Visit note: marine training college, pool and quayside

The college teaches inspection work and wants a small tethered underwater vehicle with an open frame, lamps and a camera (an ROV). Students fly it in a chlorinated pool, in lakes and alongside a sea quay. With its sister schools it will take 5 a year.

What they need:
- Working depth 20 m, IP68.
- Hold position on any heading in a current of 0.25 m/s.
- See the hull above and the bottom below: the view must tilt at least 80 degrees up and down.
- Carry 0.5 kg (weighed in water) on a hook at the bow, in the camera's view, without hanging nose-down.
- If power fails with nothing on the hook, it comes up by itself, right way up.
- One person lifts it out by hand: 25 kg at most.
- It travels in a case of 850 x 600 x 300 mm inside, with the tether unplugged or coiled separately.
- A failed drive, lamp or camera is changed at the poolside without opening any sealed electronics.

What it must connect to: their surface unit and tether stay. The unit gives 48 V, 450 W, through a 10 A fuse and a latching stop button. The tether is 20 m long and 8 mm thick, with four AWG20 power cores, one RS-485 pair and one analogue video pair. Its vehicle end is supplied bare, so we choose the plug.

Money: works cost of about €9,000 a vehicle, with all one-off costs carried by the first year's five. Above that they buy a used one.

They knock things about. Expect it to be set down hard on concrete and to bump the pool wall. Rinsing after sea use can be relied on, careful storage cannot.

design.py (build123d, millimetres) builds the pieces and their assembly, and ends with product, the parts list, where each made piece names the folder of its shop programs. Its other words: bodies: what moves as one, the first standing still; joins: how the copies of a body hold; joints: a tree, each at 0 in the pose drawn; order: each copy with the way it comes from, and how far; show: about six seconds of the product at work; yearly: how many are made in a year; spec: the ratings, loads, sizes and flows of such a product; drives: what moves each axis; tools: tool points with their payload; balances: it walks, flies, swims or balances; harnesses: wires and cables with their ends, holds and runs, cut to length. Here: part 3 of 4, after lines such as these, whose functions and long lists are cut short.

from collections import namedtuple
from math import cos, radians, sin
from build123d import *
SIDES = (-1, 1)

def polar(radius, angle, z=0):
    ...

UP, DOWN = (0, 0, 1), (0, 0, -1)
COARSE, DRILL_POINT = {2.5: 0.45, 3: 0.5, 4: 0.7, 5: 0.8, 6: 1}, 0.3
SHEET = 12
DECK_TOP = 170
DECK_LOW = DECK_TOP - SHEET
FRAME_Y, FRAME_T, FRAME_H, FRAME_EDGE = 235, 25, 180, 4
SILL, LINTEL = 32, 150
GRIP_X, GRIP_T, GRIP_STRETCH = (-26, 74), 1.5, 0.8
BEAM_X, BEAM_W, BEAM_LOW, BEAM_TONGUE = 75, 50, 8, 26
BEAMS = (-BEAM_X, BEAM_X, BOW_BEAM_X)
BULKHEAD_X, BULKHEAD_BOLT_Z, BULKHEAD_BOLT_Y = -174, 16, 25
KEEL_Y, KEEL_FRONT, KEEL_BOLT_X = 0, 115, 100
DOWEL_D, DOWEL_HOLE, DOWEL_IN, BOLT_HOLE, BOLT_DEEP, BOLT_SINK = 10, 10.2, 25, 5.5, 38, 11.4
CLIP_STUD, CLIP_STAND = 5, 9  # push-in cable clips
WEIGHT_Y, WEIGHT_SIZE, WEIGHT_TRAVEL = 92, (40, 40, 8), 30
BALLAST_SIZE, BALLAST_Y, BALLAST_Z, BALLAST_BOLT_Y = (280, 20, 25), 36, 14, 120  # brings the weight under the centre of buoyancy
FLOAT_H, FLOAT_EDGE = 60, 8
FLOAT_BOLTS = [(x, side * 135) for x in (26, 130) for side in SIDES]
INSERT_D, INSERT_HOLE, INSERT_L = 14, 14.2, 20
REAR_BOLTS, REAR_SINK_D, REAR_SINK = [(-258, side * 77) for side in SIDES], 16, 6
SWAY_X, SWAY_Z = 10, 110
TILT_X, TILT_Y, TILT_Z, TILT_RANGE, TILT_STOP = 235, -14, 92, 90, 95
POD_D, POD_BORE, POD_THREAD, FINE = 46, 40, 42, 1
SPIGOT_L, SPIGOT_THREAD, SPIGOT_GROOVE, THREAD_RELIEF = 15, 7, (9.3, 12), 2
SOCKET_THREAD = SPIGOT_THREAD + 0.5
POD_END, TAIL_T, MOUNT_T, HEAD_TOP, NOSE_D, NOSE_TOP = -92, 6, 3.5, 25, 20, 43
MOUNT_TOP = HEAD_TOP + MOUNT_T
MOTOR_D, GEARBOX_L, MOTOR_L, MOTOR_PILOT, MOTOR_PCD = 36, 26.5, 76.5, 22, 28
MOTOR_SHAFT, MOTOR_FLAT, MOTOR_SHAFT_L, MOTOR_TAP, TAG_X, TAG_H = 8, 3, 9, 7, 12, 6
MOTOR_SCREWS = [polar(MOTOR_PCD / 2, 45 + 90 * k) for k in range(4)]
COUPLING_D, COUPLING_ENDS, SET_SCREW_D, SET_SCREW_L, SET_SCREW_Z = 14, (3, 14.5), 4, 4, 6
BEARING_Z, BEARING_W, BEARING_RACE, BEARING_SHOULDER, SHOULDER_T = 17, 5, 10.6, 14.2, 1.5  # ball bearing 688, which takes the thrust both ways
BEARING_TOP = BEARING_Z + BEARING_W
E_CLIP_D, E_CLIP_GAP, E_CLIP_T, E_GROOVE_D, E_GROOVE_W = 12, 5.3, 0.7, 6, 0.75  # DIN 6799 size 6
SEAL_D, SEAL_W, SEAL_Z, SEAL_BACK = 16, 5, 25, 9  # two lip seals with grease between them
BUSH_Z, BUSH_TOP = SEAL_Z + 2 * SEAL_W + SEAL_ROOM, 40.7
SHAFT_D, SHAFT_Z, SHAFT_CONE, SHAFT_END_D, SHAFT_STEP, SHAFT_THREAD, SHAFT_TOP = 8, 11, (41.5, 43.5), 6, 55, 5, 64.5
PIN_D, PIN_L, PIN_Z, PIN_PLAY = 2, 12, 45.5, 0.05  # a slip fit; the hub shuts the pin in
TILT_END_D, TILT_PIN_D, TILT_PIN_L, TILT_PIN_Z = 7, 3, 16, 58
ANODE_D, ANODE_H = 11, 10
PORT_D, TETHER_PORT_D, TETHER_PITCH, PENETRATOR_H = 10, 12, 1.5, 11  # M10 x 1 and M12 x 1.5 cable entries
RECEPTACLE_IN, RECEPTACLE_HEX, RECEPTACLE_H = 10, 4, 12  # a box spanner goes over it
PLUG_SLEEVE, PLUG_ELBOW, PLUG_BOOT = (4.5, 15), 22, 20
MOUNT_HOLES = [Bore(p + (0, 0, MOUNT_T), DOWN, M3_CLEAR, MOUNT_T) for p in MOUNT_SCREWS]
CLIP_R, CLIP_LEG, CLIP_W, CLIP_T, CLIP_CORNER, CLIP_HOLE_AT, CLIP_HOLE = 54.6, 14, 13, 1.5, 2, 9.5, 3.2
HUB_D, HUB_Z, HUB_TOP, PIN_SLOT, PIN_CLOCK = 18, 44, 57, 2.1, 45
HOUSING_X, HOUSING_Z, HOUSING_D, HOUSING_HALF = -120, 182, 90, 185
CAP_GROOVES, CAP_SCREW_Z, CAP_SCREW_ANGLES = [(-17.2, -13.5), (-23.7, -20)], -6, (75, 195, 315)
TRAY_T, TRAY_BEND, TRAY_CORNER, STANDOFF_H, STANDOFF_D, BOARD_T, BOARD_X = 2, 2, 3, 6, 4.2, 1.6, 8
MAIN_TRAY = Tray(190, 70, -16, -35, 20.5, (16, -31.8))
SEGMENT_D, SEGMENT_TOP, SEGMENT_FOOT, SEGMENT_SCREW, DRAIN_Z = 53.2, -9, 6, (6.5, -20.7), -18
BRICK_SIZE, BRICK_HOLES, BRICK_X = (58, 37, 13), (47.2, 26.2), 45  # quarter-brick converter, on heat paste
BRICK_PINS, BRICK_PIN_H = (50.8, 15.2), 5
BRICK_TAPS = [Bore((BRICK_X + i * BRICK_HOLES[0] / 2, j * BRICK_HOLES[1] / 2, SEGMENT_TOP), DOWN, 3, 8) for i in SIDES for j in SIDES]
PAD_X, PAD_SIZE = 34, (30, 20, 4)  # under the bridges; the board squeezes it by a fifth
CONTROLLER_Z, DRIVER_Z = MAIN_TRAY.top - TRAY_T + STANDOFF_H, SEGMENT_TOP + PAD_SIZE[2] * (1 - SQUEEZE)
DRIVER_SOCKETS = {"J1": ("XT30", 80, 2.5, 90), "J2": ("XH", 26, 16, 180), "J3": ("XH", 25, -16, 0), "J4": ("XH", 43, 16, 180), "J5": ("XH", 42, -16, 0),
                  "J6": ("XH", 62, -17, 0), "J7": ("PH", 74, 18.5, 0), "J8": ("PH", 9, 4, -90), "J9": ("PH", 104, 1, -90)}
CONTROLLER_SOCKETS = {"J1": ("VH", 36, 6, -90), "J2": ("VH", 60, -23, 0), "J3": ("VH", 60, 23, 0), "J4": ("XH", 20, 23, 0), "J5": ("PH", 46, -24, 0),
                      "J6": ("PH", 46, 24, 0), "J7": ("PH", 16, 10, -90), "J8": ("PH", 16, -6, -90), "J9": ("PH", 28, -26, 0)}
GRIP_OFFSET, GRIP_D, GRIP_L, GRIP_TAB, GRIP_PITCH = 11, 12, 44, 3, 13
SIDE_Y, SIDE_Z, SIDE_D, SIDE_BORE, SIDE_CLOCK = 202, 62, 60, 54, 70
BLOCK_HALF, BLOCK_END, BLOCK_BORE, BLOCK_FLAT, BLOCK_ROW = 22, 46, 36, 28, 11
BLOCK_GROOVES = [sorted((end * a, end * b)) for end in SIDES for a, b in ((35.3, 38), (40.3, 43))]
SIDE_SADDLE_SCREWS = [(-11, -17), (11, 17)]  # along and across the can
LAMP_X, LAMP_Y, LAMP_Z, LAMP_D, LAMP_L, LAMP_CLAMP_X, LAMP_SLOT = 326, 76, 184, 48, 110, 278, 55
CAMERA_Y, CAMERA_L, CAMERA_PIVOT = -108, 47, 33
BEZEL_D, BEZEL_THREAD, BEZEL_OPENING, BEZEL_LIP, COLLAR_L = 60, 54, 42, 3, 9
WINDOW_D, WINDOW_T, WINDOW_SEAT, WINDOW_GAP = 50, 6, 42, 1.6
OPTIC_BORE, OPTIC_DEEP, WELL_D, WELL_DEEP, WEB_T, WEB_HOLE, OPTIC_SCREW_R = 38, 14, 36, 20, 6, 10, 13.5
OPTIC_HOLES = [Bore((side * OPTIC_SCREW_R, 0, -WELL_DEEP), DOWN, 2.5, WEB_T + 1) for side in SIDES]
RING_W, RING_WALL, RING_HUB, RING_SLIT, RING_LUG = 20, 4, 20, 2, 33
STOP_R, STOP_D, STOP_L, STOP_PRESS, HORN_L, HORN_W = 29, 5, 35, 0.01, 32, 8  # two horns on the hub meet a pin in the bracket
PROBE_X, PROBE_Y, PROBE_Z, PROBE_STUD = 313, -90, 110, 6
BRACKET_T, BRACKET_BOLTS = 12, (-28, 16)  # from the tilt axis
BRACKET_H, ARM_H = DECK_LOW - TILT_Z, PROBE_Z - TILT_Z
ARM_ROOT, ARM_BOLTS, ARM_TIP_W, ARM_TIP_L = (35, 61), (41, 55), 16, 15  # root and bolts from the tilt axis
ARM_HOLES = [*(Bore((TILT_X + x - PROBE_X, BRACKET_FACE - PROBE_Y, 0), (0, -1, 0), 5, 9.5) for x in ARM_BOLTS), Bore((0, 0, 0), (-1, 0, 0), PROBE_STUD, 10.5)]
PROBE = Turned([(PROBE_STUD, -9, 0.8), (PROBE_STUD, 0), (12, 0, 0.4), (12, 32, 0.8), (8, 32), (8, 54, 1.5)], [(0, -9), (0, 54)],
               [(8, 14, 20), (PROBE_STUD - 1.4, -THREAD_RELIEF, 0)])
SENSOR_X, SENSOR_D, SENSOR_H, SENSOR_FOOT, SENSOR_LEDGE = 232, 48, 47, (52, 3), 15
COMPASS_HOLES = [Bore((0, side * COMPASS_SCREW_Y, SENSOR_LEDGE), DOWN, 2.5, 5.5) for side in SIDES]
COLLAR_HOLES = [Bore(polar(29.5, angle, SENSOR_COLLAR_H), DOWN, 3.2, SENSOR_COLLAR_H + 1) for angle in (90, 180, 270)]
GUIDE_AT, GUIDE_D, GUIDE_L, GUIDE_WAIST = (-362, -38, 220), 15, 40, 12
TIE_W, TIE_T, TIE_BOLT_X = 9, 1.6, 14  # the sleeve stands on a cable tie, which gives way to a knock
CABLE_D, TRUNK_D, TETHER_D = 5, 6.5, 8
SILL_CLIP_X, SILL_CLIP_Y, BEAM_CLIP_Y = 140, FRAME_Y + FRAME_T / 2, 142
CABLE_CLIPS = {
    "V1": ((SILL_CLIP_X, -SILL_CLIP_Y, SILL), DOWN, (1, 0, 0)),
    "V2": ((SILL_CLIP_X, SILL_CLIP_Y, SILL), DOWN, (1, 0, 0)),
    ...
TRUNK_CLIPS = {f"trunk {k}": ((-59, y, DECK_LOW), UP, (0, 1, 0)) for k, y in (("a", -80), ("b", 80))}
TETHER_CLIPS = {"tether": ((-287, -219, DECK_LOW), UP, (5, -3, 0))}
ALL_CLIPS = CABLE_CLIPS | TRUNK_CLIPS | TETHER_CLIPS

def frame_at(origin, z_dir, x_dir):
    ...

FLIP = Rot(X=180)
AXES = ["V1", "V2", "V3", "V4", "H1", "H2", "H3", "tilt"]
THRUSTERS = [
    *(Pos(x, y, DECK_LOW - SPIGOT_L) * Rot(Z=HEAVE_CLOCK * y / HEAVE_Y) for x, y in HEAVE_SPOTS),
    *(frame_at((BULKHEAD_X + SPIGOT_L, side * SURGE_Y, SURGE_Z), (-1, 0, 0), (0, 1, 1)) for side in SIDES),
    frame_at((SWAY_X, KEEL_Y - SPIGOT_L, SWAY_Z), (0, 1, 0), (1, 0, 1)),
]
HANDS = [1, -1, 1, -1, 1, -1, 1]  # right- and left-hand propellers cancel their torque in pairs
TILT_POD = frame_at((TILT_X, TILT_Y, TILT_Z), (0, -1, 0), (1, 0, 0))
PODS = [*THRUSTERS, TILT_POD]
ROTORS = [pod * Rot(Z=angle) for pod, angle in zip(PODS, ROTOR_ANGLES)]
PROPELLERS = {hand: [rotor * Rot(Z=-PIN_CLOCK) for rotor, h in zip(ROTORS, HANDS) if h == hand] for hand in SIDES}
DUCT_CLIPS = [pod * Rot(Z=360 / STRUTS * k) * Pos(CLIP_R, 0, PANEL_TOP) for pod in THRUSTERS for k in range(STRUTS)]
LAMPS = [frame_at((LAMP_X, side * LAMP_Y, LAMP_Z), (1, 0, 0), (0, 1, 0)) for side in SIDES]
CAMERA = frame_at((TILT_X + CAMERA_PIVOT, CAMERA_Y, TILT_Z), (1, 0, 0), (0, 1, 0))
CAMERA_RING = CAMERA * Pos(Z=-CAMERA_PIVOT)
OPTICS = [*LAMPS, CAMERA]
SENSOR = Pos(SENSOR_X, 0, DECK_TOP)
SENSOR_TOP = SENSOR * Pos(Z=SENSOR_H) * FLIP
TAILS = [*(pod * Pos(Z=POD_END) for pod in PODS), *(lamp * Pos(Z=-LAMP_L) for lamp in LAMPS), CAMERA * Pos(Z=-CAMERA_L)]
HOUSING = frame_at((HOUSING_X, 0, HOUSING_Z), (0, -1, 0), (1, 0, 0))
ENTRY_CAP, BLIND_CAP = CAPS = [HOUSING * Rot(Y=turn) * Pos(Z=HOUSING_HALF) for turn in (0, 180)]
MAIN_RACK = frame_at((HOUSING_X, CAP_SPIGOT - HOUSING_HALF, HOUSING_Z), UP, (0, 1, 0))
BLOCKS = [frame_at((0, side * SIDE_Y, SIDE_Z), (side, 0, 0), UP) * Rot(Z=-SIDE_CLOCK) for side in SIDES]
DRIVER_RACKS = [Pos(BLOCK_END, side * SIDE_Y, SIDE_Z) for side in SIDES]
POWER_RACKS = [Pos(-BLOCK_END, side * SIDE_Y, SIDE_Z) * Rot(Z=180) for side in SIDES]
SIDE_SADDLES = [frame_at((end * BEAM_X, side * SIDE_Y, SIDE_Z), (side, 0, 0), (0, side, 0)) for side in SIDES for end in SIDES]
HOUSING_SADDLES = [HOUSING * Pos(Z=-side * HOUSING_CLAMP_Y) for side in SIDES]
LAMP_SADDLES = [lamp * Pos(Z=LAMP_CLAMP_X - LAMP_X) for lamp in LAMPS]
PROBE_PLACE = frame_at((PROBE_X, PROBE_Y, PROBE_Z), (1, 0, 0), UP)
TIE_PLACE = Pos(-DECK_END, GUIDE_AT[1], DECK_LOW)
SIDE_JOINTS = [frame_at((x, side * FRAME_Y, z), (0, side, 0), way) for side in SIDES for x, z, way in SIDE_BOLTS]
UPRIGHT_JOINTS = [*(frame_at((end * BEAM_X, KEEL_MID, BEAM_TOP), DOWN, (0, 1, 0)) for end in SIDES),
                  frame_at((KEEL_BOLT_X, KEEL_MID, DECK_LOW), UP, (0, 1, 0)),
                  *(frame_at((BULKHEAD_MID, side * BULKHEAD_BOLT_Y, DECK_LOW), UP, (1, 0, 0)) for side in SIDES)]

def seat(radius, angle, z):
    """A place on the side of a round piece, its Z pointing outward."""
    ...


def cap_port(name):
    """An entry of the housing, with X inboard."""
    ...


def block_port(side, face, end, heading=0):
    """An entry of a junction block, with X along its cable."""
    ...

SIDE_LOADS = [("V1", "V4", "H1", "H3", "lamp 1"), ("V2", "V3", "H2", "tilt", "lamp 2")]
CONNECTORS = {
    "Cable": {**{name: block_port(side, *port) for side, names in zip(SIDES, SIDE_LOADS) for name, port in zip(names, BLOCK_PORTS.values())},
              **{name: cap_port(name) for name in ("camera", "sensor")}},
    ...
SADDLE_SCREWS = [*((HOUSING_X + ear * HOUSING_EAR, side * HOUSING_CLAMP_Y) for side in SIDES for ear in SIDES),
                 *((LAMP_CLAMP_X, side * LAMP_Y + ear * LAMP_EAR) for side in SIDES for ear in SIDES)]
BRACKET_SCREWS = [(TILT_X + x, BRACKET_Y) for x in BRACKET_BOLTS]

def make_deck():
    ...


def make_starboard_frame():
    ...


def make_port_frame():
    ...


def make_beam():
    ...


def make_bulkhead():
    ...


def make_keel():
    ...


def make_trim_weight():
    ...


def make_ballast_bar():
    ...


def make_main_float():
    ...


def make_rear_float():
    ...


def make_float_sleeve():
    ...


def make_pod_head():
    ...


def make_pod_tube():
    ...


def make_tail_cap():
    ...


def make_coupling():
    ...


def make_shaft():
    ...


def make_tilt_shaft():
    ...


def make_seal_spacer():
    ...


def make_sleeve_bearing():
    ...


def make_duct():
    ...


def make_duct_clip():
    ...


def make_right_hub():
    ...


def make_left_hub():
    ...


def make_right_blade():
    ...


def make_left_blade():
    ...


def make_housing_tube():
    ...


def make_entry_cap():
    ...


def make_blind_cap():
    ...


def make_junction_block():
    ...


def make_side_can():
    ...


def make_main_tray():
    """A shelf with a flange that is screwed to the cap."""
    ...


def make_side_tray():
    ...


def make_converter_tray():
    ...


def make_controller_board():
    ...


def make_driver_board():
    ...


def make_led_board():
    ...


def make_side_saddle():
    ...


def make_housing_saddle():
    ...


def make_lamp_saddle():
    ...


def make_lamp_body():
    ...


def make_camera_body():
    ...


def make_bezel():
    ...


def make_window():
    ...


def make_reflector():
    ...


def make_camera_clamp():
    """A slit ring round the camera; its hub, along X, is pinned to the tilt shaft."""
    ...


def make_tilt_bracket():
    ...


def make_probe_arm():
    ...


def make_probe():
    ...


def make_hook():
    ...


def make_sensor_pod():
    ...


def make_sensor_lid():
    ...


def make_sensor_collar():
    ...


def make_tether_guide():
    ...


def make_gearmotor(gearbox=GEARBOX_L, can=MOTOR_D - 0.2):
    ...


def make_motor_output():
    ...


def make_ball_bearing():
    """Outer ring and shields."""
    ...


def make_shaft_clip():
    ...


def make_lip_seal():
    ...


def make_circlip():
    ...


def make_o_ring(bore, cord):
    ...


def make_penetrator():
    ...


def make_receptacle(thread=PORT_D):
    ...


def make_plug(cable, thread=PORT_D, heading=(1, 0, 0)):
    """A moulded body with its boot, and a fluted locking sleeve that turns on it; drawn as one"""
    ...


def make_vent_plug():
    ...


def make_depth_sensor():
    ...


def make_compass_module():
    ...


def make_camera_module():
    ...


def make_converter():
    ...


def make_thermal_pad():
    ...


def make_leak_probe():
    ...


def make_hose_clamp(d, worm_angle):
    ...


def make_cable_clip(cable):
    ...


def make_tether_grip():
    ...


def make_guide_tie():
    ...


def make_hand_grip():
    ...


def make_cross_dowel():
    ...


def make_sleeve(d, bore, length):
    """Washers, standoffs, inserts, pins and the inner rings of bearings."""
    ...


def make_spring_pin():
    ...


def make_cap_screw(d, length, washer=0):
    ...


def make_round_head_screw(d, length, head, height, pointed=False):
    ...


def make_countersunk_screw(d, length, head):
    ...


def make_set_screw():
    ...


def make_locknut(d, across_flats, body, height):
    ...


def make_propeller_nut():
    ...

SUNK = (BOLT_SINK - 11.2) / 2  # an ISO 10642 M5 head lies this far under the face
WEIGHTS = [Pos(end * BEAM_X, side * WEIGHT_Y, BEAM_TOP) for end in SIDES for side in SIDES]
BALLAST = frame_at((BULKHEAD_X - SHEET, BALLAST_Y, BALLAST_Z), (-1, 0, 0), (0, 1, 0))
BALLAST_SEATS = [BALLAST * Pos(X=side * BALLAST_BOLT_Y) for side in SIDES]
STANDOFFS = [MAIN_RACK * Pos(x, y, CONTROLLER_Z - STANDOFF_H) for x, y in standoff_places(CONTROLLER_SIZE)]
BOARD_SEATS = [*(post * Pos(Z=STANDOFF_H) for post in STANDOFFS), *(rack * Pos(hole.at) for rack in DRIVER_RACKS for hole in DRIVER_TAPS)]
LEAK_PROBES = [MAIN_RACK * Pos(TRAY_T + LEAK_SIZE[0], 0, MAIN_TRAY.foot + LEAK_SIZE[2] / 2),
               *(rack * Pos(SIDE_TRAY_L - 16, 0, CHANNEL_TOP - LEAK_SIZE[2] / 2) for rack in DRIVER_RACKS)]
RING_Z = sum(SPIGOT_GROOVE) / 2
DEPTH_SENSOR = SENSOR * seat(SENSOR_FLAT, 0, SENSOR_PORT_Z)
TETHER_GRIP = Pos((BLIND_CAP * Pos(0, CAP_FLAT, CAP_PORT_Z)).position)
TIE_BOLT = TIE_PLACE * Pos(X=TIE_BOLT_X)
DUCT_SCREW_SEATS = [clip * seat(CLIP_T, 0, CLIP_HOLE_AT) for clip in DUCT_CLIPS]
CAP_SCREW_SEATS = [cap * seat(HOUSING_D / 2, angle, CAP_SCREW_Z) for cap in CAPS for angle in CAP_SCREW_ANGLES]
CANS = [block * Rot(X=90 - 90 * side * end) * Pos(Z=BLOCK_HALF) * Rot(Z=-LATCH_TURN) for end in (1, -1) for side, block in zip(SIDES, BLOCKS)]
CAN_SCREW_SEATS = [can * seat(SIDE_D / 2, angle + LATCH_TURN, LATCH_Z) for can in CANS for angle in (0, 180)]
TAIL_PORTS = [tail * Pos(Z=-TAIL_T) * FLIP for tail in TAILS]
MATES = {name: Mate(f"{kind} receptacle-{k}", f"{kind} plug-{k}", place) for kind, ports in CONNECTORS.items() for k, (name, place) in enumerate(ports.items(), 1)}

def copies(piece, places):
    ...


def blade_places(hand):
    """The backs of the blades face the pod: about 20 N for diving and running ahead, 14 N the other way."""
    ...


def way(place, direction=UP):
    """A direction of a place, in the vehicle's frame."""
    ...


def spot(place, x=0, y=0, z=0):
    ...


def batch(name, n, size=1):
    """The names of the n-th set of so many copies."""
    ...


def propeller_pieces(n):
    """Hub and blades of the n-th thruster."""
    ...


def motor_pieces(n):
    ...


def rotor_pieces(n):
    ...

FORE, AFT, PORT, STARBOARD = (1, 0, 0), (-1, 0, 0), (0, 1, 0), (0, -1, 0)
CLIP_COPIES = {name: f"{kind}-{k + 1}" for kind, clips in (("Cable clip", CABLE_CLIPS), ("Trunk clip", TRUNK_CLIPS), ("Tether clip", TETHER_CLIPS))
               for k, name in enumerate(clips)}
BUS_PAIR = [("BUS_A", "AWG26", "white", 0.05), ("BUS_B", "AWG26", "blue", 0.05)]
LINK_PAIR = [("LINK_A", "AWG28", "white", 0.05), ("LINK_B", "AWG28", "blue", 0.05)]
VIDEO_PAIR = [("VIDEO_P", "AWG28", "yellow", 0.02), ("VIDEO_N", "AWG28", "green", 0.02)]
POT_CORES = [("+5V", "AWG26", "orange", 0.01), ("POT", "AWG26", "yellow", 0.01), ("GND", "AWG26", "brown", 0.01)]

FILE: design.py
# Free lengths of the cables, from hold to hold and then behind the penetrator, and of the receptacles' leads.
CUTS = {
    "tether": (122, 232, 460, 300),
    **dict.fromkeys(["V1", "V2"], (132, 180, 17, 17)), **dict.fromkeys(["V3", "V4"], (122, 170, 17, 17)),
    **dict.fromkeys(["H1", "H2"], (100, 17, 17)), "H3": (170, 17, 17), "tilt": (178, 135, 20),
    **dict.fromkeys(["lamp 1", "lamp 2"], (165, 135, 110)),
    "trunk 1": (112,), "trunk 2": (105, 163, 140), "camera": (235, 150, 105, 258, 28), "sensor": (192, 160, 115, 41),
}
LEAD_CUTS = {"tether": (120, 105), "trunk 1": (145, 135), "trunk 2": (150, 140), "camera": (105,), "sensor": (105,), "side 1": (125, 160), "side 2": (125, 160),
             **dict.fromkeys(["V1", "V2", "H3"], (88,)), **dict.fromkeys(["V3", "V4", "H1", "H2"], (128,)), "tilt": (75,), "lamp 1": (130,), "lamp 2": (130,)}
FEED_CUT, LEAK_CUTS, DEPTH_SENSOR_CUT, GLAND_MIDDLE, JACKET_IN = 200, (80, 50), 17, (PENETRATOR_H - TAIL_T) / 2, 9


def power_pair(plus, minus, size, amps):
    return [(plus, size, "red", amps), (minus, size, "black", amps)]


SENSOR_CORES = [*power_pair("+5V", "GND", "AWG26", 0.02), ("SDA", "AWG26", "white", 0.01), ("SCL", "AWG26", "yellow", 0.01)]
Branch = namedtuple("Branch", "end cores points", defaults=((),))


def plug(board, ref):
    return {"board": board, "ref": ref, "fitted_in_place": True, "keyed": "numbered sleeve"}


def tags(copy, place, out, row, pitch, by="solder"):
    """A row of solder tags on a unit, or the leads that it comes with."""
    return {"on": copy, "by": by, "at": spot(place), "out": way(place, out), "row": way(place, row), "pitch": pitch}


def loose_wires(source, branches, cuts):
    """Ends, runs and wires from a jacket's end or a receptacle to the branches behind it."""
    cores = [core for branch in branches for core in branch.cores]
    ends, runs, wires = {}, [], []
    for k, (end, its_cores, points) in enumerate(branches, 1):
        ends[f"{source}{k}"] = end
        runs.append([source, next(cuts), *map(list, points), f"{source}{k}"])
        start = cores.index(its_cores[0])
        wires += [[net, f"{source}.{start + pin}", f"{source}{k}.{pin}", f"{size} {colour} flex", amps] for pin, (net, size, colour, amps) in enumerate(its_cores, 1)]
    return ends, runs, wires


def leads(name, after, *branches):
    """The leads that a receptacle comes with."""
    receptacle, _, place = MATES[name]
    back, count = place * Pos(Z=-RECEPTACLE_IN), sum(len(branch.cores) for branch in branches)
    ends, runs, wires = loose_wires("a", branches, iter(LEAD_CUTS[name]))
    ends["a"] = {"on": receptacle, "by": "lead", "at": spot(back), "out": way(back, DOWN),
                 "pins": {str(k + 1): spot(back, *polar(0.7 + count / 4, 360 / count * k)) for k in range(count)}}
    return {"name": f"{name} leads", "after": after, "ends": ends, "runs": runs, "wires": wires}


def wet_plug(name, cores):
    receptacle, drawn, place = MATES[name]
    heading = Vector(UP if name == "tether" else FORE)
    return {"on": receptacle, "drawn": drawn, "by": f"M12 {len(cores)}", "amps": 5 if name in CONNECTORS["Cable"] else 10, "keyed": "coded keyway",
            "at": spot(place * Pos(Z=PLUG_ELBOW), *heading * PLUG_BOOT), "out": way(place), "exit": way(place, heading)}


def wet_cable(name, kind, d, cores, route, far):
    """A cable through the water, from the plug of its name; the route names clips and gives points. The far end is given as it is,
    or as (penetrator, its place, the step after which the cores are connected, their branches)."""
    cuts = iter(CUTS[name])
    ends, holds, runs, wires = {"a": wet_plug(name, cores), "b": far}, {}, [], []
    outside = ["a", next(cuts)]
    for station in route:
        if isinstance(station, str):
            copy, place = GRIPS[station]
            holds[station] = {"by": copy, "at": spot(place), "along": way(place, FORE)}
        outside += [station, next(cuts)] if station in holds else [list(station)]
    if isinstance(far, tuple):
        gland, place, step, branches = far
        holds["gland"] = {"by": gland, "at": spot(place, z=GLAND_MIDDLE), "along": way(place)}
        outside += ["gland", JACKET_IN]
        inside, runs, wires = loose_wires("b", branches, cuts)
        ends |= {"b": {"on": gland, "by": "strip", "at": spot(place, z=GLAND_MIDDLE - JACKET_IN), "along": way(place, DOWN)},
                 **{tag: end | {"after": step} for tag, end in inside.items()}}
    cable = {"kind": f"{kind}, dark blue PUR", "d": d, "from": "a", "to": "b",
             "cores": [[net, str(k), str(k), f"{colour} {size}", amps] for k, (net, size, colour, amps) in enumerate(cores, 1)]}
    return {"name": name, "after": MATES[name].plug, "ends": ends, "holds": holds, "runs": [[*outside, "b"], *runs], "wires": wires, "cables": [cable]}


GRIPS = {**{name: (CLIP_COPIES[name], frame_at(*clip) * Pos(Z=-CLIP_STAND)) for name, clip in ALL_CLIPS.items()},
         "guide": ("Tether guide-1", Pos(GUIDE_AT) * Rot(Z=90)),  # it leads the tether and does not grip it
         "grip": ("Tether grip-1", TETHER_GRIP * Pos(0, GRIP_OFFSET, GRIP_D / 2 + 0.5))}


def driver_branch(side, ref, cores, lane):
    """Through the block's bore in a lane (y, z) of its own, and over the board to a socket."""
    rack, (_, x, y, _) = DRIVER_RACKS[side > 0], DRIVER_SOCKETS[ref]
    return Branch(plug(f"Driver board-{1 + (side > 0)}", ref), cores, [spot(rack, -12, *lane), spot(rack, BOARD_X + x - 14, 0.6 * y, 15)])


def tail_end(n, step, *branches):
    return f"Tail penetrator-{n}", TAIL_PORTS[n - 1], step, branches


def controller_branch(ref, cores, lane):
    _, x, y, _ = CONTROLLER_SOCKETS[ref]
    return Branch(plug("Controller board-1", ref), cores, [spot(MAIN_RACK, -18, *lane), spot(MAIN_RACK, BOARD_X + x - 14, 0.8 * y, 16)])


def leak_lead(n, board, cut, *points):
    probe = LEAK_PROBES[n - 1]
    return {"name": f"leak {n}", "after": "@controller" if n == 1 else f"Leak probe-{n}", "runs": [["a", cut, *(spot(probe, *p) for p in points), "b"]],
            "ends": {"a": tags(f"Leak probe-{n}", probe, FORE, PORT, 1.2, "lead"), "b": plug(board, "J9")},
            "wires": [[net, f"a.{pin}", f"b.{pin}", f"{size} {colour} flex", amps] for pin, (net, size, colour, amps) in enumerate(power_pair("LEAK", "GND", "AWG28", 0.01), 1)]}


def thruster_cable(axis, side, ref, lane, route):
    n, bridge = AXES.index(axis) + 1, int(ref[1]) - 1
    pod, cores = PODS[n - 1], power_pair(f"M{bridge}A", f"M{bridge}B", "AWG22", 2.3)
    motor = [Branch({"on": motor_pieces(n)[0], "by": "solder", "at": spot(pod, k * TAG_X, 0, -MOTOR_L - TAG_H), "out": way(pod, (-k, 0, 0))}, [core])
             for k, core in zip(SIDES, cores)]
    yield leads(axis, f"@driver {1 + (side > 0)}", driver_branch(side, ref, cores, lane))
    yield wet_cable(axis, "2x0.34 cable", CABLE_D, cores, route, tail_end(n, f"@head {n}", *motor))


def side_cables(side):
    """All that leaves one side cylinder, and what lies inside it."""
    n, rack = 1 + (side > 0), POWER_RACKS[side > 0]
    inner, outer = [("J3", "J5"), ("J2", "J4")][::side]
    bow, stern, surge, fourth, lamp = SIDE_LOADS[side > 0]

    def route(*stations):
        return [s if isinstance(s, str) else (s[0], side * s[1], s[2]) for s in stations]

    def brick_pins(end):
        place = rack * Pos(BRICK_X + end * BRICK_PINS[0] / 2, 0, SEGMENT_TOP + BRICK_SIZE[2] + BRICK_PIN_H)
        return tags(f"Converter-{n}", place, UP, PORT, BRICK_PINS[1])

    yield from thruster_cable(bow, side, outer[0], (12 * side, 1), route((45, 258, 46), (90, 251, 40), bow, (185, 232, 37), (218, 224, 28), (236, 208, 15), (242, 188, 10)))
    yield from thruster_cable(stern, side, outer[1], (7 * side, 5), route((-85, 249, 55), stern, (-185, 228, 38), (-212, 204, 16), (-232, 183, 9)))
    yield from thruster_cable(surge, side, inner[1], (-7 * side, 5), route((-11, 135, 63), (-15, 115, 78)))
    if side < 0:
        yield from thruster_cable(fourth, side, inner[0], (-12 * side, 1), route((58, 156, 88), (54, 172, 112), (28, 178, 114), (SWAY_X, 152, SWAY_Z)))
    else:
        cores = power_pair("TILT_A", "TILT_B", "AWG26", 0.15) + POT_CORES
        yield leads(fourth, f"@driver {n}", driver_branch(side, "J8", cores, (-10, 3)))
        yield wet_cable(fourth, "5x0.14 cable", CABLE_D, cores, route((110, 148, 50), fourth, (228, 140, 42), (236, 134, 76), (TILT_X, 112, TILT_Z)),
                        tail_end(len(PODS), f"@head {len(PODS)}", Branch(tags("Tilt motor-1", TILT_POD * Pos(X=9, Z=-MOTOR_L), DOWN, PORT, 2), cores)))

    cores = power_pair("LED_A", "LED_K", "AWG24", 0.67)
    yield leads(lamp, f"@driver {n}", driver_branch(side, "J6", cores, (-5, 11)))
    yield wet_cable(lamp, "2x0.25 cable", CABLE_D, cores, route((58, 140, 62), (68, 134, 112), lamp, (148, 80, 148), (177, LAMP_Y, 166)),
                    tail_end(len(PODS) + n, f"LED board-{n}", Branch({"board": f"LED board-{n}", "ref": "J1", "out": list(AFT)}, cores)))

    supply = power_pair(f"SIDE{n}", "GND", "0.75 mm2", 5.9)
    yield leads(f"trunk {n}", "@controller", controller_branch(f"J{n + 1}", supply, (8 * side - 8, 8)), controller_branch(f"J{n + 4}", BUS_PAIR, (8 * side - 10, 2)))
    yield leads(f"side {n}", f"@converter {n}", Branch(brick_pins(1), supply, [spot(rack, -12, 0, 11), spot(rack, BRICK_X, 0, 21)]), driver_branch(side, "J7", BUS_PAIR, (4, 11)))
    yield wet_cable(f"trunk {n}", "2x0.75 + twisted pair cable", TRUNK_D, supply + BUS_PAIR,
                    ["trunk a", "trunk b", (-63, 122, 136), (-68, 147, 98)] if side > 0 else [(-87, -152, 113), (-66, -148, 87)], wet_plug(f"side {n}", supply + BUS_PAIR))

    yield {"name": f"feed {n}", "after": f"@converter {n}", "ends": {"a": brick_pins(-1), "b": {"board": f"Driver board-{n}", "ref": "J1"}},
           "runs": [["a", FEED_CUT, spot(rack, 0, 0, 4), spot(rack, -BLOCK_END, 0, -3), spot(DRIVER_RACKS[side > 0], 20, 10, 6), "b"]],
           "wires": [[net, f"a.{pin}", f"b.{3 - pin}", f"{size} {colour} silicone", amps] for pin, (net, size, colour, amps) in enumerate(power_pair("+24V", "GND", "AWG16", 9.6), 1)]}
    yield leak_lead(n + 1, f"Driver board-{n}", LEAK_CUTS[1], (19, 0, 6), (19, 0, 24))


POWER_CORES = sorted(power_pair("VIN", "GND", "AWG20", 4.7) * 2, reverse=True)
CAMERA_CORES = power_pair("+12V", "GND", "AWG26", 0.13) + VIDEO_PAIR
COMPASS_TOP = SENSOR * Pos(Z=SENSOR_LEDGE + BOARD_T)
HARNESSES = [
    leads("tether", "@controller", controller_branch("J1", POWER_CORES, (8, 6)), controller_branch("J4", LINK_PAIR + VIDEO_PAIR, (20, 0))),
    wet_cable("tether", "4x0.5 + 2 twisted pairs cable", TETHER_D, POWER_CORES + LINK_PAIR + VIDEO_PAIR,
              [(-215, -205, 121), (-250, -225, 136), "tether", (-325, -190, 152), (-356, -158, 182), (-364, -108, 211), "guide",
               (-368, 90, 230), (-335, 172, 235), (-240, 198, 235), "grip", (-50, 220, 238), (5, 255, 230), (24, 320, 224)],
              {"by": "open", "at": [10, 400, 222], "out": list(STARBOARD)}),
    *(cable for side in SIDES for cable in side_cables(side)),
    leads("camera", "@controller", controller_branch("J7", CAMERA_CORES, (8, -6))),
    wet_cable("camera", "4x0.14 twisted pairs robot cable", CABLE_D, CAMERA_CORES,
              [(-146, -140, 119), (-120, -110, 118), (-60, -102, 128), "camera a", (100, -42, 149), "camera b", (124, 36, 120), "camera c",
               (120, -55, TILT_Z), (130, -100, TILT_Z), (165, CAMERA_Y - 4, TILT_Z)],
              tail_end(len(TAILS), "Camera module-1", Branch(tags("Camera module-1", CAMERA * Pos(Z=-WELL_DEEP), DOWN, FORE, 2), CAMERA_CORES))),
    leads("sensor", "@controller", controller_branch("J8", SENSOR_CORES, (-7, -6))),
    wet_cable("sensor", "4x0.14 cable", CABLE_D, SENSOR_CORES, [(-114, -145, 116), (-88, -127, 119), (-45, -124, 132), "sensor a", "sensor b", (195, -4, 138), (218, 0, 136)],
              ("Signal penetrator-1", SENSOR * FLIP, "Compass module-1",
               [Branch(tags("Compass module-1", COMPASS_TOP * Pos(X=-4), UP, PORT, 2.54), SENSOR_CORES, [spot(SENSOR, -9, 0, 14), spot(SENSOR, -11, 0, 26)])])),
    leak_lead(1, "Controller board-1", LEAK_CUTS[0], (18, -18, 2), (24, -36.5, 13), (25, -35, 28)),
    {"name": "depth sensor", "after": "Depth sensor-1", "runs": [["a", DEPTH_SENSOR_CUT, "b"]],
     "ends": {"a": tags("Depth sensor-1", DEPTH_SENSOR * Pos(Z=-5), DOWN, PORT, 1.2, "lead"), "b": tags("Compass module-1", COMPASS_TOP * Pos(X=4), UP, STARBOARD, 2.54)},
     "wires": [[net, f"a.{pin}", f"b.{pin}", f"{size} {colour}", amps] for pin, (net, size, colour, amps) in enumerate(SENSOR_CORES, 1)]},
]

if __name__ == "__main__":
    pod_ring, cable_gland, washer = make_o_ring(36, 2), make_penetrator(), make_sleeve(12, 6.4, 1.6)
    short_tapper, long_tapper = (make_round_head_screw(2.9, length, 5.5, 2.4, True) for length in (9.5, 19))
    button_screw, big_nut = make_round_head_screw(3, 8, 5.7, 1.65), make_locknut(6, 10, 5.2, 7)
    assembly = Compound(children=[
        Pos(Z=DECK_LOW) * make_deck(),  # Deck-1
        frame_at((0, -FRAME_Y, 0), STARBOARD, FORE) * make_starboard_frame(),  # Starboard frame-1
        frame_at((0, FRAME_Y, 0), STARBOARD, FORE) * make_port_frame(),  # Port frame-1
        *copies(make_beam(), [Pos(x, 0, BEAM_LOW) for x in BEAMS]),  # Beam
        frame_at((BULKHEAD_X - SHEET, 0, 0), FORE, PORT) * make_bulkhead(),  # Bulkhead-1
        frame_at((0, KEEL_Y + SHEET, 0), STARBOARD, FORE) * make_keel(),  # Keel-1
        *copies(make_cross_dowel(), [joint * Pos(Z=-DOWEL_IN) for joint in SIDE_JOINTS + UPRIGHT_JOINTS]),  # Cross dowel
        *copies(make_countersunk_screw(5, 60, 11.2), [joint * Pos(Z=FRAME_T - SUNK) for joint in SIDE_JOINTS]),  # Frame screw
        *copies(make_countersunk_screw(5, 45, 11.2), [joint * Pos(Z=SHEET - SUNK) for joint in UPRIGHT_JOINTS]),  # Panel screw
        *copies(make_hand_grip(), [Pos(GRIP_X[0], side * SILL_CLIP_Y, (LINTEL + FRAME_H) / 2) for side in SIDES]),  # Hand grip
        *copies(make_trim_weight(), WEIGHTS),  # Trim weight
        *copies(washer, [weight * Pos(Z=-SHEET) * FLIP for weight in WEIGHTS + BALLAST_SEATS]),  # Weight washer
        *copies(make_round_head_screw(6, 35, 10.5, 3.3), [weight * Pos(Z=-SHEET - 1.6) * FLIP for weight in WEIGHTS]),  # Weight bolt
        *copies(big_nut, [weight * Pos(Z=WEIGHT_SIZE[2]) for weight in WEIGHTS]),  # Weight nut
        BALLAST * make_ballast_bar(),  # Ballast bar-1
        *copies(make_round_head_screw(6, 50, 10.5, 3.3), [place * Pos(Z=-SHEET - 1.6) * FLIP for place in BALLAST_SEATS]),  # Ballast bolt
        *copies(big_nut, [place * Pos(Z=BALLAST_SIZE[2]) for place in BALLAST_SEATS]),  # Weight nut

        Pos(Z=DECK_TOP) * make_main_float(),  # Main float-1
        Pos(Z=DECK_TOP) * make_rear_float(),  # Rear float-1
        *copies(make_sleeve(INSERT_D, 6, INSERT_L), [Pos(x, y, DECK_TOP) for x, y in FLOAT_BOLTS]),  # Float insert
        *copies(make_float_sleeve(), [Pos(x, y, DECK_TOP) for x, y in REAR_BOLTS]),  # Float sleeve
        *copies(washer, [Pos(x, y, DECK_LOW) * FLIP for x, y in FLOAT_BOLTS]),  # Float washer
        *copies(washer, [Pos(x, y, z) for z in (DECK_TOP + FLOAT_H - REAR_SINK, DECK_LOW - 1.6) for x, y in REAR_BOLTS]),  # Float washer
        *copies(make_cap_screw(6, 25), [Pos(x, y, DECK_LOW - 1.6) * FLIP for x, y in FLOAT_BOLTS]),  # Float screw
        *copies(make_cap_screw(6, 80), [Pos(x, y, DECK_TOP + FLOAT_H - REAR_SINK + 1.6) for x, y in REAR_BOLTS]),  # Float bolt
        *copies(big_nut, [Pos(x, y, DECK_LOW - 1.6) * FLIP for x, y in REAR_BOLTS]),  # Float nut

        *copies(make_gearmotor(), THRUSTERS),  # Thruster motor
        *copies(make_motor_output(), ROTORS[:-1]),  # Thruster motor output
        TILT_POD * make_gearmotor(gearbox=45, can=28),  # Tilt motor-1
        ROTORS[-1] * make_motor_output(),  # Tilt motor output-1
        *copies(make_coupling(), ROTORS),  # Coupling
        *copies(make_set_screw(), [rotor * seat(MOTOR_FLAT + SET_SCREW_L, 0, SET_SCREW_Z) for rotor in ROTORS]),  # Set screw
        *copies(make_shaft(), ROTORS[:-1]),  # Shaft
        ROTORS[-1] * make_tilt_shaft(),  # Tilt shaft-1
        *copies(make_sleeve(PIN_D, 0, PIN_L), [rotor * seat(-PIN_L / 2, 0, PIN_Z) for rotor in ROTORS[:-1]]),  # Drive pin
        ROTORS[-1] * seat(-TILT_PIN_L / 2, 0, TILT_PIN_Z) * make_spring_pin(),  # Tilt drive pin-1
        *copies(make_pod_head(), PODS),  # Pod head
        *copies(make_ball_bearing(), [pod * Pos(Z=BEARING_Z) for pod in PODS]),  # Ball bearing
        *copies(make_sleeve(BEARING_RACE, SHAFT_D, BEARING_W), [rotor * Pos(Z=BEARING_Z) for rotor in ROTORS]),  # Bearing ring
        *copies(make_shaft_clip(), [rotor * Pos(Z=z) for rotor in ROTORS for z in (BEARING_Z - E_CLIP_T, BEARING_TOP)]),  # Shaft clip
        *copies(make_seal_spacer(), PODS),  # Seal spacer
        *copies(make_lip_seal(), [pod * Pos(Z=SEAL_Z + k * SEAL_W) for pod in PODS for k in range(2)]),  # Lip seal
        *copies(make_sleeve_bearing(), PODS),  # Sleeve bearing
        *copies(make_circlip(), [pod * Pos(Z=BUSH_TOP) for pod in PODS]),  # Circlip
        *copies(make_cap_screw(3, 30, washer=1), [pod * Pos(p.X, p.Y, HEAD_TOP) for pod in PODS for p in MOTOR_SCREWS]),  # Motor screw
        *copies(pod_ring, [pod * Pos(Z=SPIGOT_L - RING_Z) for pod in PODS]),  # Head O-ring
        *copies(make_pod_tube(), PODS),  # Pod tube
        *copies(make_tail_cap(), TAILS),  # Tail cap
        *copies(pod_ring, [tail * Pos(Z=RING_Z) for tail in (*TAILS, SENSOR_TOP)]),  # Tail O-ring
        *copies(cable_gland, TAIL_PORTS),  # Tail penetrator
        *copies(make_duct(), THRUSTERS),  # Duct
        *copies(make_round_head_screw(3, 10, 5.7, 1.65), [pod * Pos(hole.at) for pod in PODS for hole in MOUNT_HOLES]),  # Mount screw
        *copies(make_duct_clip(), DUCT_CLIPS),  # Duct clip
        *copies(short_tapper, DUCT_SCREW_SEATS),  # Duct screw
        *copies(short_tapper, [clip * Pos(CLIP_HOLE_AT, 0, CLIP_T) for clip in DUCT_CLIPS]),  # Clip screw
        *copies(make_right_hub(), PROPELLERS[1]),  # Right hub
        *copies(make_left_hub(), PROPELLERS[-1]),  # Left hub
        *copies(make_right_blade(), blade_places(1)),  # Right blade
        *copies(make_left_blade(), blade_places(-1)),  # Left blade
        *copies(make_propeller_nut(), [rotor * Pos(Z=HUB_TOP) for rotor in ROTORS[:-1]]),  # Propeller nut

        HOUSING * make_housing_tube(),  # Housing tube-1
        ENTRY_CAP * make_entry_cap(),  # Entry cap-1
        BLIND_CAP * make_blind_cap(),  # Blind cap-1
        *copies(make_o_ring(80, 3), [cap * Pos(Z=sum(span) / 2) for cap in CAPS for span in CAP_GROOVES]),  # Housing O-ring
        *copies(button_screw, CAP_SCREW_SEATS),  # Housing screw
        *copies(make_vent_plug(), [cap_port("vent"), *(block_port(side, "top", 0) for side in SIDES)]),  # Vent plug
        MAIN_RACK * make_main_tray(),  # Main tray-1
        *copies(make_cap_screw(3, 8), [MAIN_RACK * Pos(Y=side * MAIN_TRAY.screw[0]) * seat(TRAY_T, 0, MAIN_TRAY.screw[1]) for side in SIDES]),  # Tray screw
        *copies(make_sleeve(STANDOFF_D, 3, STANDOFF_H), STANDOFFS),  # Standoff
        MAIN_RACK * Pos(BOARD_X, 0, CONTROLLER_Z) * make_controller_board(),  # Controller board-1
        *copies(make_cap_screw(3, 6), [place * Pos(Z=BOARD_T) for place in BOARD_SEATS]),  # Board screw
        *copies(make_leak_probe(), LEAK_PROBES),  # Leak probe
        *copies(make_housing_saddle(), HOUSING_SADDLES),  # Housing saddle
        *copies(make_hose_clamp(HOUSING_D, 112), HOUSING_SADDLES),  # Housing clamp
        *copies(make_countersunk_screw(4, 20, 8), [Pos(x, y, DECK_TOP - SUNK) for x, y in SADDLE_SCREWS]),  # Saddle screw

        *copies(make_junction_block(), BLOCKS),  # Junction block
        *copies(make_side_can(), CANS),  # Side can
        *copies(make_o_ring(50, 2), [can * Pos(Z=sum(span) / 2 - BLOCK_HALF) for can in CANS for span in BLOCK_GROOVES[2:]]),  # Can O-ring
        *copies(button_screw, CAN_SCREW_SEATS),  # Can screw
        *copies(make_side_tray(), DRIVER_RACKS),  # Side tray
        *copies(make_converter_tray(), POWER_RACKS),  # Converter tray
        *copies(make_cap_screw(3, 12), [rack * Pos(Y=side * SEGMENT_SCREW[0]) * seat(SEGMENT_FOOT, 0, SEGMENT_SCREW[1]) for rack in DRIVER_RACKS + POWER_RACKS for side in SIDES]),  # Foot screw
        *copies(make_driver_board(), [rack * Pos(BOARD_X, 0, DRIVER_Z) for rack in DRIVER_RACKS]),  # Driver board
        *copies(make_thermal_pad(), [rack * Pos(BOARD_X + PAD_X, 0, SEGMENT_TOP) for rack in DRIVER_RACKS]),  # Thermal pad

        *copies(make_converter(), [rack * Pos(BRICK_X, 0, SEGMENT_TOP) for rack in POWER_RACKS]),  # Converter
        *copies(make_cap_screw(3, 20), [rack * Pos(hole.at) * Pos(Z=BRICK_SIZE[2]) for rack in POWER_RACKS for hole in BRICK_TAPS]),  # Converter screw
        *copies(make_side_saddle(), SIDE_SADDLES),  # Side saddle
        *copies(make_hose_clamp(SIDE_D, 10), SIDE_SADDLES),  # Side clamp
        *copies(make_round_head_screw(4.2, 25, 8, 3.5, True), [Pos(s.position.X + x, s.position.Y + y, BEAM_LOW) * FLIP for s in SIDE_SADDLES for x, y in SIDE_SADDLE_SCREWS]),  # Beam screw

        *copies(make_lamp_body(), LAMPS),  # Lamp body
        *copies(make_led_board(), [lamp * Pos(Z=-WELL_DEEP) for lamp in LAMPS]),  # LED board
        *copies(make_reflector(), LAMPS),  # Reflector
        *copies(make_lamp_saddle(), LAMP_SADDLES),  # Lamp saddle
        *copies(make_hose_clamp(LAMP_D, 40), LAMP_SADDLES),  # Lamp clamp
        *copies(make_o_ring(WINDOW_SEAT, 2), [optic * Pos(Z=-WINDOW_GAP / 2) for optic in OPTICS]),  # Window O-ring
        *copies(make_window(), OPTICS),  # Window
        *copies(make_bezel(), OPTICS),  # Bezel
        *copies(make_cap_screw(2.5, 6), [optic * Pos(hole.at) * Pos(Z=BOARD_T) for optic in OPTICS for hole in OPTIC_HOLES]),  # Optic screw
        CAMERA * make_camera_body(),  # Camera body-1
        CAMERA * Pos(Z=-WELL_DEEP) * make_camera_module(),  # Camera module-1
        CAMERA_RING * make_camera_clamp(),  # Camera clamp-1
        CAMERA_RING * Pos(Y=-RING_LUG) * seat(9, 180, 0) * long_tapper,  # Clamp screw-1
        TILT_POD * make_tilt_bracket(),  # Tilt bracket-1
        *copies(make_countersunk_screw(5, 25, 11.2), [Pos(x, y, DECK_TOP - SUNK) for x, y in BRACKET_SCREWS]),  # Bracket screw
        TILT_POD * Pos(0, STOP_R, MOUNT_TOP - BRACKET_T) * make_sleeve(STOP_D, 0, STOP_L),  # Stop pin-1
        Pos(PROBE_PLACE.position) * make_probe_arm(),  # Probe arm-1
        *copies(make_cap_screw(5, 20), [TILT_POD * Pos(x, ARM_H, MOUNT_TOP - BRACKET_T) * FLIP for x in ARM_BOLTS]),  # Arm screw
        PROBE_PLACE * make_probe(),  # Probe-1
        PROBE_PLACE * make_hook(),  # Hook-1
        SENSOR * make_sensor_pod(),  # Sensor pod-1
        SENSOR * FLIP * cable_gland,  # Signal penetrator-1
        SENSOR_TOP * make_sensor_lid(),  # Sensor lid-1
        SENSOR * make_sensor_collar(),  # Sensor collar-1
        *copies(long_tapper, [SENSOR * Pos(hole.at) for hole in COLLAR_HOLES]),  # Collar screw
        SENSOR * Pos(Z=SENSOR_LEDGE) * make_compass_module(),  # Compass module-1
        *copies(make_cap_screw(2.5, 6), [SENSOR * Pos(hole.at) * Pos(Z=BOARD_T) for hole in COMPASS_HOLES]),  # Compass screw
        DEPTH_SENSOR * make_depth_sensor(),  # Depth sensor-1

        *copies(make_receptacle(), CONNECTORS["Cable"].values()),  # Cable receptacle
        *copies(make_plug(CABLE_D), CONNECTORS["Cable"].values()),  # Cable plug
        *copies(make_receptacle(), CONNECTORS["Trunk"].values()),  # Trunk receptacle
        *copies(make_plug(TRUNK_D), CONNECTORS["Trunk"].values()),  # Trunk plug
        cap_port("tether") * make_receptacle(TETHER_PORT_D),  # Tether receptacle-1
        cap_port("tether") * make_plug(TETHER_D, TETHER_PORT_D, UP),  # Tether plug-1
        TETHER_GRIP * make_tether_grip(),  # Tether grip-1
        *copies(make_cap_screw(5, 12), [TETHER_GRIP * Pos(side * GRIP_PITCH / 2, 0, GRIP_TAB) for side in SIDES]),  # Grip screw
        frame_at(GUIDE_AT, PORT, FORE) * make_tether_guide(),  # Tether guide-1
        TIE_PLACE * make_guide_tie(),  # Guide tie-1
        TIE_BOLT * Pos(Z=SHEET - SUNK) * make_countersunk_screw(4, 20, 9),  # Guide screw-1
        TIE_BOLT * Pos(Z=-TIE_T) * FLIP * make_sleeve(9, 4.3, 0.8),  # Guide washer-1
        TIE_BOLT * Pos(Z=-TIE_T - 0.8) * FLIP * make_locknut(4, 7, 3.2, 5),  # Guide nut-1
        *copies(make_cable_clip(CABLE_D), [frame_at(*clip) for clip in CABLE_CLIPS.values()]),  # Cable clip
        *copies(make_cable_clip(TRUNK_D), [frame_at(*clip) for clip in TRUNK_CLIPS.values()]),  # Trunk clip
        frame_at(*TETHER_CLIPS["tether"]) * make_cable_clip(TETHER_D),  # Tether clip-1
    ])


# ================================================================ product
def thread(male, d, pitch, start, end):
    """A thread between two heights on the Z axis, or between two points."""
    start, end = ([0, 0, p] if isinstance(p, (int, float)) else list(p) for p in (start, end))
    return {"male": male, "d": d, "pitch": pitch, "from": start, "to": end}


def pod_thread(male, z, direction):
    first, last = (THREAD_RELIEF, SPIGOT_THREAD) if male else (0, SOCKET_THREAD - THREAD_RELIEF)
    return thread(male, POD_THREAD, FINE, z + direction * first, z + direction * last)


def bought(name, material, finish, grams, *threads):
    return {"bought": name, "material": material, "finish": finish, "grams": grams, **({"threads": list(threads)} if threads else {})}


ALLOY, STAINLESS, ACETAL = "aluminium 6061-T6", "stainless steel 316", "acetal (POM)"
GOLD, PALE_GOLD, WHITE, RED, STEEL = "#c9a94e anodised aluminium", "#e2d49a anodised aluminium", "#e8ece6 plastic", "#b3261e paint", "stainless steel"
BLACK = "#2a2426 anodised aluminium"
BEZEL_MALE = thread(True, BEZEL_THREAD, FINE, -COLLAR_L, -WINDOW_GAP)
MADE = {
    **dict.fromkeys(["Deck", "Starboard frame", "Port frame", "Beam", "Bulkhead", "Keel"], ("PP", WHITE)),
    **dict.fromkeys(["Main float", "Rear float"], ("foam", RED)),  # closed-cell PVC buoyancy foam, 150 kg/m3; it crushes at 2 MPa, ten times the water's pressure
    **dict.fromkeys(["Side saddle", "Housing saddle", "Lamp saddle"], ("PA12", WHITE)),
    **dict.fromkeys(["Duct", "Camera clamp"], ("PA12", "black plastic")),
    **dict.fromkeys(["Trim weight", "Ballast bar", "Float sleeve", "Coupling", "Shaft", "Tilt shaft", "Duct clip", "Hook"], (STAINLESS, STEEL)),
    **dict.fromkeys(["Right hub", "Left hub"], ("brass C360", "brass")),
    **dict.fromkeys(["Right blade", "Left blade"], ("brass C260", "brass")),
    **dict.fromkeys(["Entry cap", "Blind cap", "Junction block", "Side can"], (ALLOY, GOLD)),
    **dict.fromkeys(["Side tray", "Converter tray", "Seal spacer"], (ALLOY, "aluminium")),
    "Main tray": ("aluminium 5052-H32", "aluminium"),
    **dict.fromkeys(["Controller board", "Driver board"], ("FR4", "green plastic")),
    "LED board": ("FR4", "white plastic"),
    "Housing tube": (ALLOY, PALE_GOLD),
    "Pod head": (ALLOY, GOLD, pod_thread(True, SPIGOT_L, -1)),
    "Pod tube": (ALLOY, GOLD, pod_thread(False, SPIGOT_L, -1), pod_thread(False, POD_END, 1)),
    "Tail cap": (ALLOY, GOLD, pod_thread(True, 0, 1)),
    "Sleeve bearing": (ACETAL, "black plastic"),
    "Lamp body": (ALLOY, GOLD, pod_thread(False, -LAMP_L, 1), BEZEL_MALE),
    "Camera body": (ALLOY, GOLD, pod_thread(False, -CAMERA_L, 1), BEZEL_MALE),
    "Bezel": (ALLOY, GOLD, thread(False, BEZEL_THREAD, FINE, -COLLAR_L, -1)),
    "Window": ("acrylic", "clear"),
    "Reflector": (ALLOY, "polished aluminium"),
    "Tilt bracket": (ALLOY, GOLD),
    "Probe arm": (ALLOY, GOLD, thread(False, PROBE_STUD, COARSE[PROBE_STUD], 0, (-ARM_HOLES[-1].depth, 0, 0))),
    "Probe": (STAINLESS, STEEL, thread(True, PROBE_STUD, COARSE[PROBE_STUD], PROBE.outside[0][1], -THREAD_RELIEF)),
    "Sensor pod": (ALLOY, BLACK, pod_thread(False, SENSOR_H, -1)),
    "Sensor lid": (ALLOY, BLACK, pod_thread(True, 0, 1)),
    "Sensor collar": (ACETAL, WHITE),
    "Tether guide": ("PA12", RED),
}
# Dry screws go in with removable thread locker. All wet threads, and the circlips, go in with jointing compound,
# which keeps the water from between stainless steel and aluminium
FASTENERS = {
    "Frame screw": "ISO10642 M5x60", "Panel screw": "ISO10642 M5x45", "Bracket screw": "ISO10642 M5x25",
    "Beam screw": "TAPPING 4.2x25", "Duct screw": "TAPPING 2.9x9.5", "Clip screw": "TAPPING 2.9x9.5", "Clamp screw": "TAPPING 2.9x19",
    "Collar screw": "TAPPING 2.9x19", "Guide screw": "ISO10642 M4x20", "Guide washer": "ISO7089 M4", "Guide nut": "ISO10511 M4",
    "Weight bolt": "ISO7380 M6x35", "Weight washer": "ISO7089 M6", "Weight nut": "ISO7040 M6", "Ballast bolt": "ISO7380 M6x50",
    "Float screw": "ISO4762 M6x25", "Float bolt": "ISO4762 M6x80", "Float washer": "ISO7089 M6", "Float nut": "ISO7040 M6",
    "Set screw": "ISO4026 M4x4", "Drive pin": "ISO2338 2x12", "Shaft clip": "DIN6799 6", "Mount screw": "ISO7380 M3x10",
    "Housing screw": "ISO7380 M3x8", "Can screw": "ISO7380 M3x8", "Converter screw": "ISO4762 M3x20", "Tray screw": "ISO4762 M3x8",
    "Foot screw": "ISO4762 M3x12", "Board screw": "ISO4762 M3x6", "Standoff": "STANDOFF M3x6", "Optic screw": "ISO4762 M2.5x6",
    "Compass screw": "ISO4762 M2.5x6", "Grip screw": "ISO4762 M5x12", "Arm screw": "ISO4762 M5x20", "Stop pin": "ISO2338 5x35",
}
O_RINGS = {"Head O-ring": "36x2", "Tail O-ring": "36x2", "Window O-ring": "42x2", "Can O-ring": "50x2", "Housing O-ring": "80x3"}
THRUSTER_MOTOR = "planetary gear motor 36 mm, 24 V 40 W, 5.2:1, 1400 rpm, 0.25 N m, shaft cut to 9"
TILT_MOTOR = "planetary gear motor 36 mm, 24 V 3 W, 516:1, 10 rpm, 1 N m, with output potentiometer, shaft cut to 9"
MOTOR_THREADS = [thread(False, 3, 0.5, p, p - (0, 0, MOTOR_TAP)) for p in MOTOR_SCREWS]
BALL_BEARING = "ball bearing 688 ZZ, 8 x 16 x 5, stainless"
CONNECTOR_SIZES = {"Cable": ("5-pole 5 A", PORT_D, FINE), "Trunk": ("4-pole 10 A", PORT_D, FINE), "Tether": ("8-pole 10 A", TETHER_PORT_D, TETHER_PITCH)}
UNITS = {
    "Thruster motor": bought(THRUSTER_MOTOR, "steel and zinc", "grey zinc steel", 310, *MOTOR_THREADS),
    "Thruster motor output": bought(THRUSTER_MOTOR, "steel C45", "steel", 6),
    "Tilt motor": bought(TILT_MOTOR, "steel and zinc", "grey zinc steel", 280, *MOTOR_THREADS),
    "Tilt motor output": bought(TILT_MOTOR, "steel C45", "steel", 6),
    "Ball bearing": bought(BALL_BEARING, "stainless steel 420", STEEL, 2.5),
    "Bearing ring": bought(BALL_BEARING, "stainless steel 420", STEEL, 1.4),
    "Lip seal": bought(f"rotary shaft seal {SHAFT_D} x {SEAL_D} x {SEAL_W}, pressure type, 5 bar, nbr", "rubber NBR", "black rubber", 2),
    "Tilt drive pin": bought("slotted spring pin ISO 8752 3 x 16, heavy duty, stainless", "stainless spring steel", STEEL, 0.53) | {"flexible": True},
    "Circlip": bought("bore circlip DIN 472 16 x 1, groove 16.8 x 1.1, stainless", "stainless spring steel", STEEL, 0.6) | {"flexible": True},
    "Motor screw": bought("sealing screw M3 x 30, A4, with captive bonded washer", STAINLESS, STEEL, 2, thread(True, 3, 0.5, -11, -29)),
    "Saddle screw": bought("countersunk thread-forming screw for plastics 4 x 20, blunt end, A4", STAINLESS, STEEL, 1.7, thread(True, 4, -1.8, -2, -20)),
    **dict.fromkeys(["Tail penetrator", "Signal penetrator"],
                    bought("underwater cable gland M10 x 1 with face seal, cable 5 mm, IP68, anodised", ALLOY, BLACK, 4, thread(True, PORT_D, FINE, 0, -TAIL_T))),
    **{f"{kind} receptacle": bought(f"underwater bulkhead connector M{d} x {pitch}, {poles} 60 V, keyed, with face seal and leads, IP68, anodised", ALLOY, BLACK, d / 2,
                                    thread(True, d, pitch, 0, -RECEPTACLE_IN), thread(True, d + 2, FINE, RECEPTACLE_HEX, RECEPTACLE_H))
       for kind, (poles, d, pitch) in CONNECTOR_SIZES.items()},
    **{f"{kind} plug": bought(f"underwater plug, {poles} 60 V, keyed, moulded on, with locking sleeve, IP68", ACETAL, "black plastic", d - 2,
                              thread(False, d + 2, FINE, PLUG_SLEEVE[0], RECEPTACLE_H)) for kind, (poles, d, _) in CONNECTOR_SIZES.items()},
    "Vent plug": bought("vent and vacuum-test plug M10 x 1 with captive seal, anodised", ALLOY, "aluminium", 2.5, thread(True, PORT_D, FINE, 0, -8)),
    "Propeller nut": bought("zinc anode propeller nut M5 with self-locking stainless core", "zinc", "grey zinc", 5, thread(False, SHAFT_THREAD, 0.8, 0, ANODE_H - 1.2)),
    "Leak probe": bought("self-adhesive leak probe, two electrodes, with leads", "ABS", "blue plastic", 1),
    "Depth sensor": bought("pressure sensor 0 to 3 bar, I2C, 5 V, M10 x 1 bulkhead with face seal", STAINLESS, STEEL, 45, thread(True, PORT_D, FINE, 0, -5)),
    "Compass module": bought("compass, gyro and accelerometer module, I2C, 5 V", "FR4", "blue plastic", 2),
    "Camera module": bought("board camera 35 mm round, M12 lens, 12 V 1.5 W, balanced video", "FR4", "black plastic", 14),
    "Converter": bought("quarter-brick DC-DC converter 30-60 V to 24 V 360 W, common negative, current-limited, with baseplate", "aluminium", "black plastic", 75),
    "Thermal pad": bought("self-adhesive ultra-soft thermal gap pad 30 x 20 x 4, 6 W/mK", "silicone", "grey rubber", 6),
    "Cross dowel": bought("cross dowel barrel nut M5, 10 x 12, slotted, A4", STAINLESS, STEEL, 6.2, thread(False, 5, 0.8, -DOWEL_D / 2, DOWEL_D / 2)),
    "Float insert": bought("bond-in insert M6, 14 x 20", STAINLESS, STEEL, 20, thread(False, 6, 1, 0, INSERT_L)),
    "Housing clamp": bought("worm-drive hose clamp DIN 3017, 80-100 x 9, A4", STAINLESS, STEEL, 19.5) | {"flexible": True},
    "Side clamp": bought("worm-drive hose clamp DIN 3017, 50-70 x 9, A4", STAINLESS, STEEL, 15) | {"flexible": True},
    "Lamp clamp": bought("worm-drive hose clamp DIN 3017, 40-60 x 9, A4", STAINLESS, STEEL, 13.5) | {"flexible": True},
    "Cable clip": bought("barbed fir-tree cable clip 5 mm, for a 5 mm hole", "PA6", "white plastic", 1),
    "Trunk clip": bought("barbed fir-tree cable clip 6.5 mm, for a 5 mm hole", "PA6", "white plastic", 1),
    "Tether clip": bought("barbed fir-tree cable clip 8 mm, for a 5 mm hole", "PA6", "white plastic", 1),
    "Tether grip": bought("wire-mesh cable grip 8 mm with two-hole plate", STAINLESS, STEEL, 24),
    "Guide tie": bought("cable tie 9 x 1.6, 780 N, its tail punched for M4", "PA6", "#b3261e plastic", 3) | {"flexible": True},
    "Hand grip": bought("self-amalgamating rubber tape, wound 100 wide", "rubber EPDM", "black rubber", 18),
}
THRUSTER_NUMBERS, POD_NUMBERS = range(1, len(THRUSTERS) + 1), range(1, len(PODS) + 1)
CAMERA_PIECES = ["Camera clamp-1", "Clamp screw-1", "Camera body-1", "Camera module-1", *batch("Optic screw", 3, 2), "Window O-ring-3", "Window-3", "Bezel-3",
                 "Tail cap-11", "Tail O-ring-11", "Tail penetrator-11"]


def spin(names, turns):
    """Propellers of both hands, all pushing the vehicle toward their pods' tails."""
    return {name: -360 * turns * HANDS[AXES.index(name)] for name in names}


product = {
    "name": "Tethered open-frame underwater vehicle (ROV)",
    "yearly": 5,
    "pieces": {
        **{name: {"folder": name.lower().replace(" ", "_"), "material": material, "finish": finish, **({"threads": threads} if threads else {})}
           for name, (material, finish, *threads) in MADE.items()},
        **{name: {"bought": size, "material": STAINLESS, "finish": STEEL} for name, size in FASTENERS.items()},
        **{name: {"bought": f"ORING {size}", "material": "rubber NBR"} for name, size in O_RINGS.items()},
        **UNITS,
    },
    "bodies": {
        "frame": ["Deck-1"],
        **{f"{AXES[n - 1]} rotor": [*rotor_pieces(n), *propeller_pieces(n), f"Propeller nut-{n}"] for n in THRUSTER_NUMBERS},
        "tilt rotor": [*rotor_pieces(len(PODS)), *CAMERA_PIECES],
    },
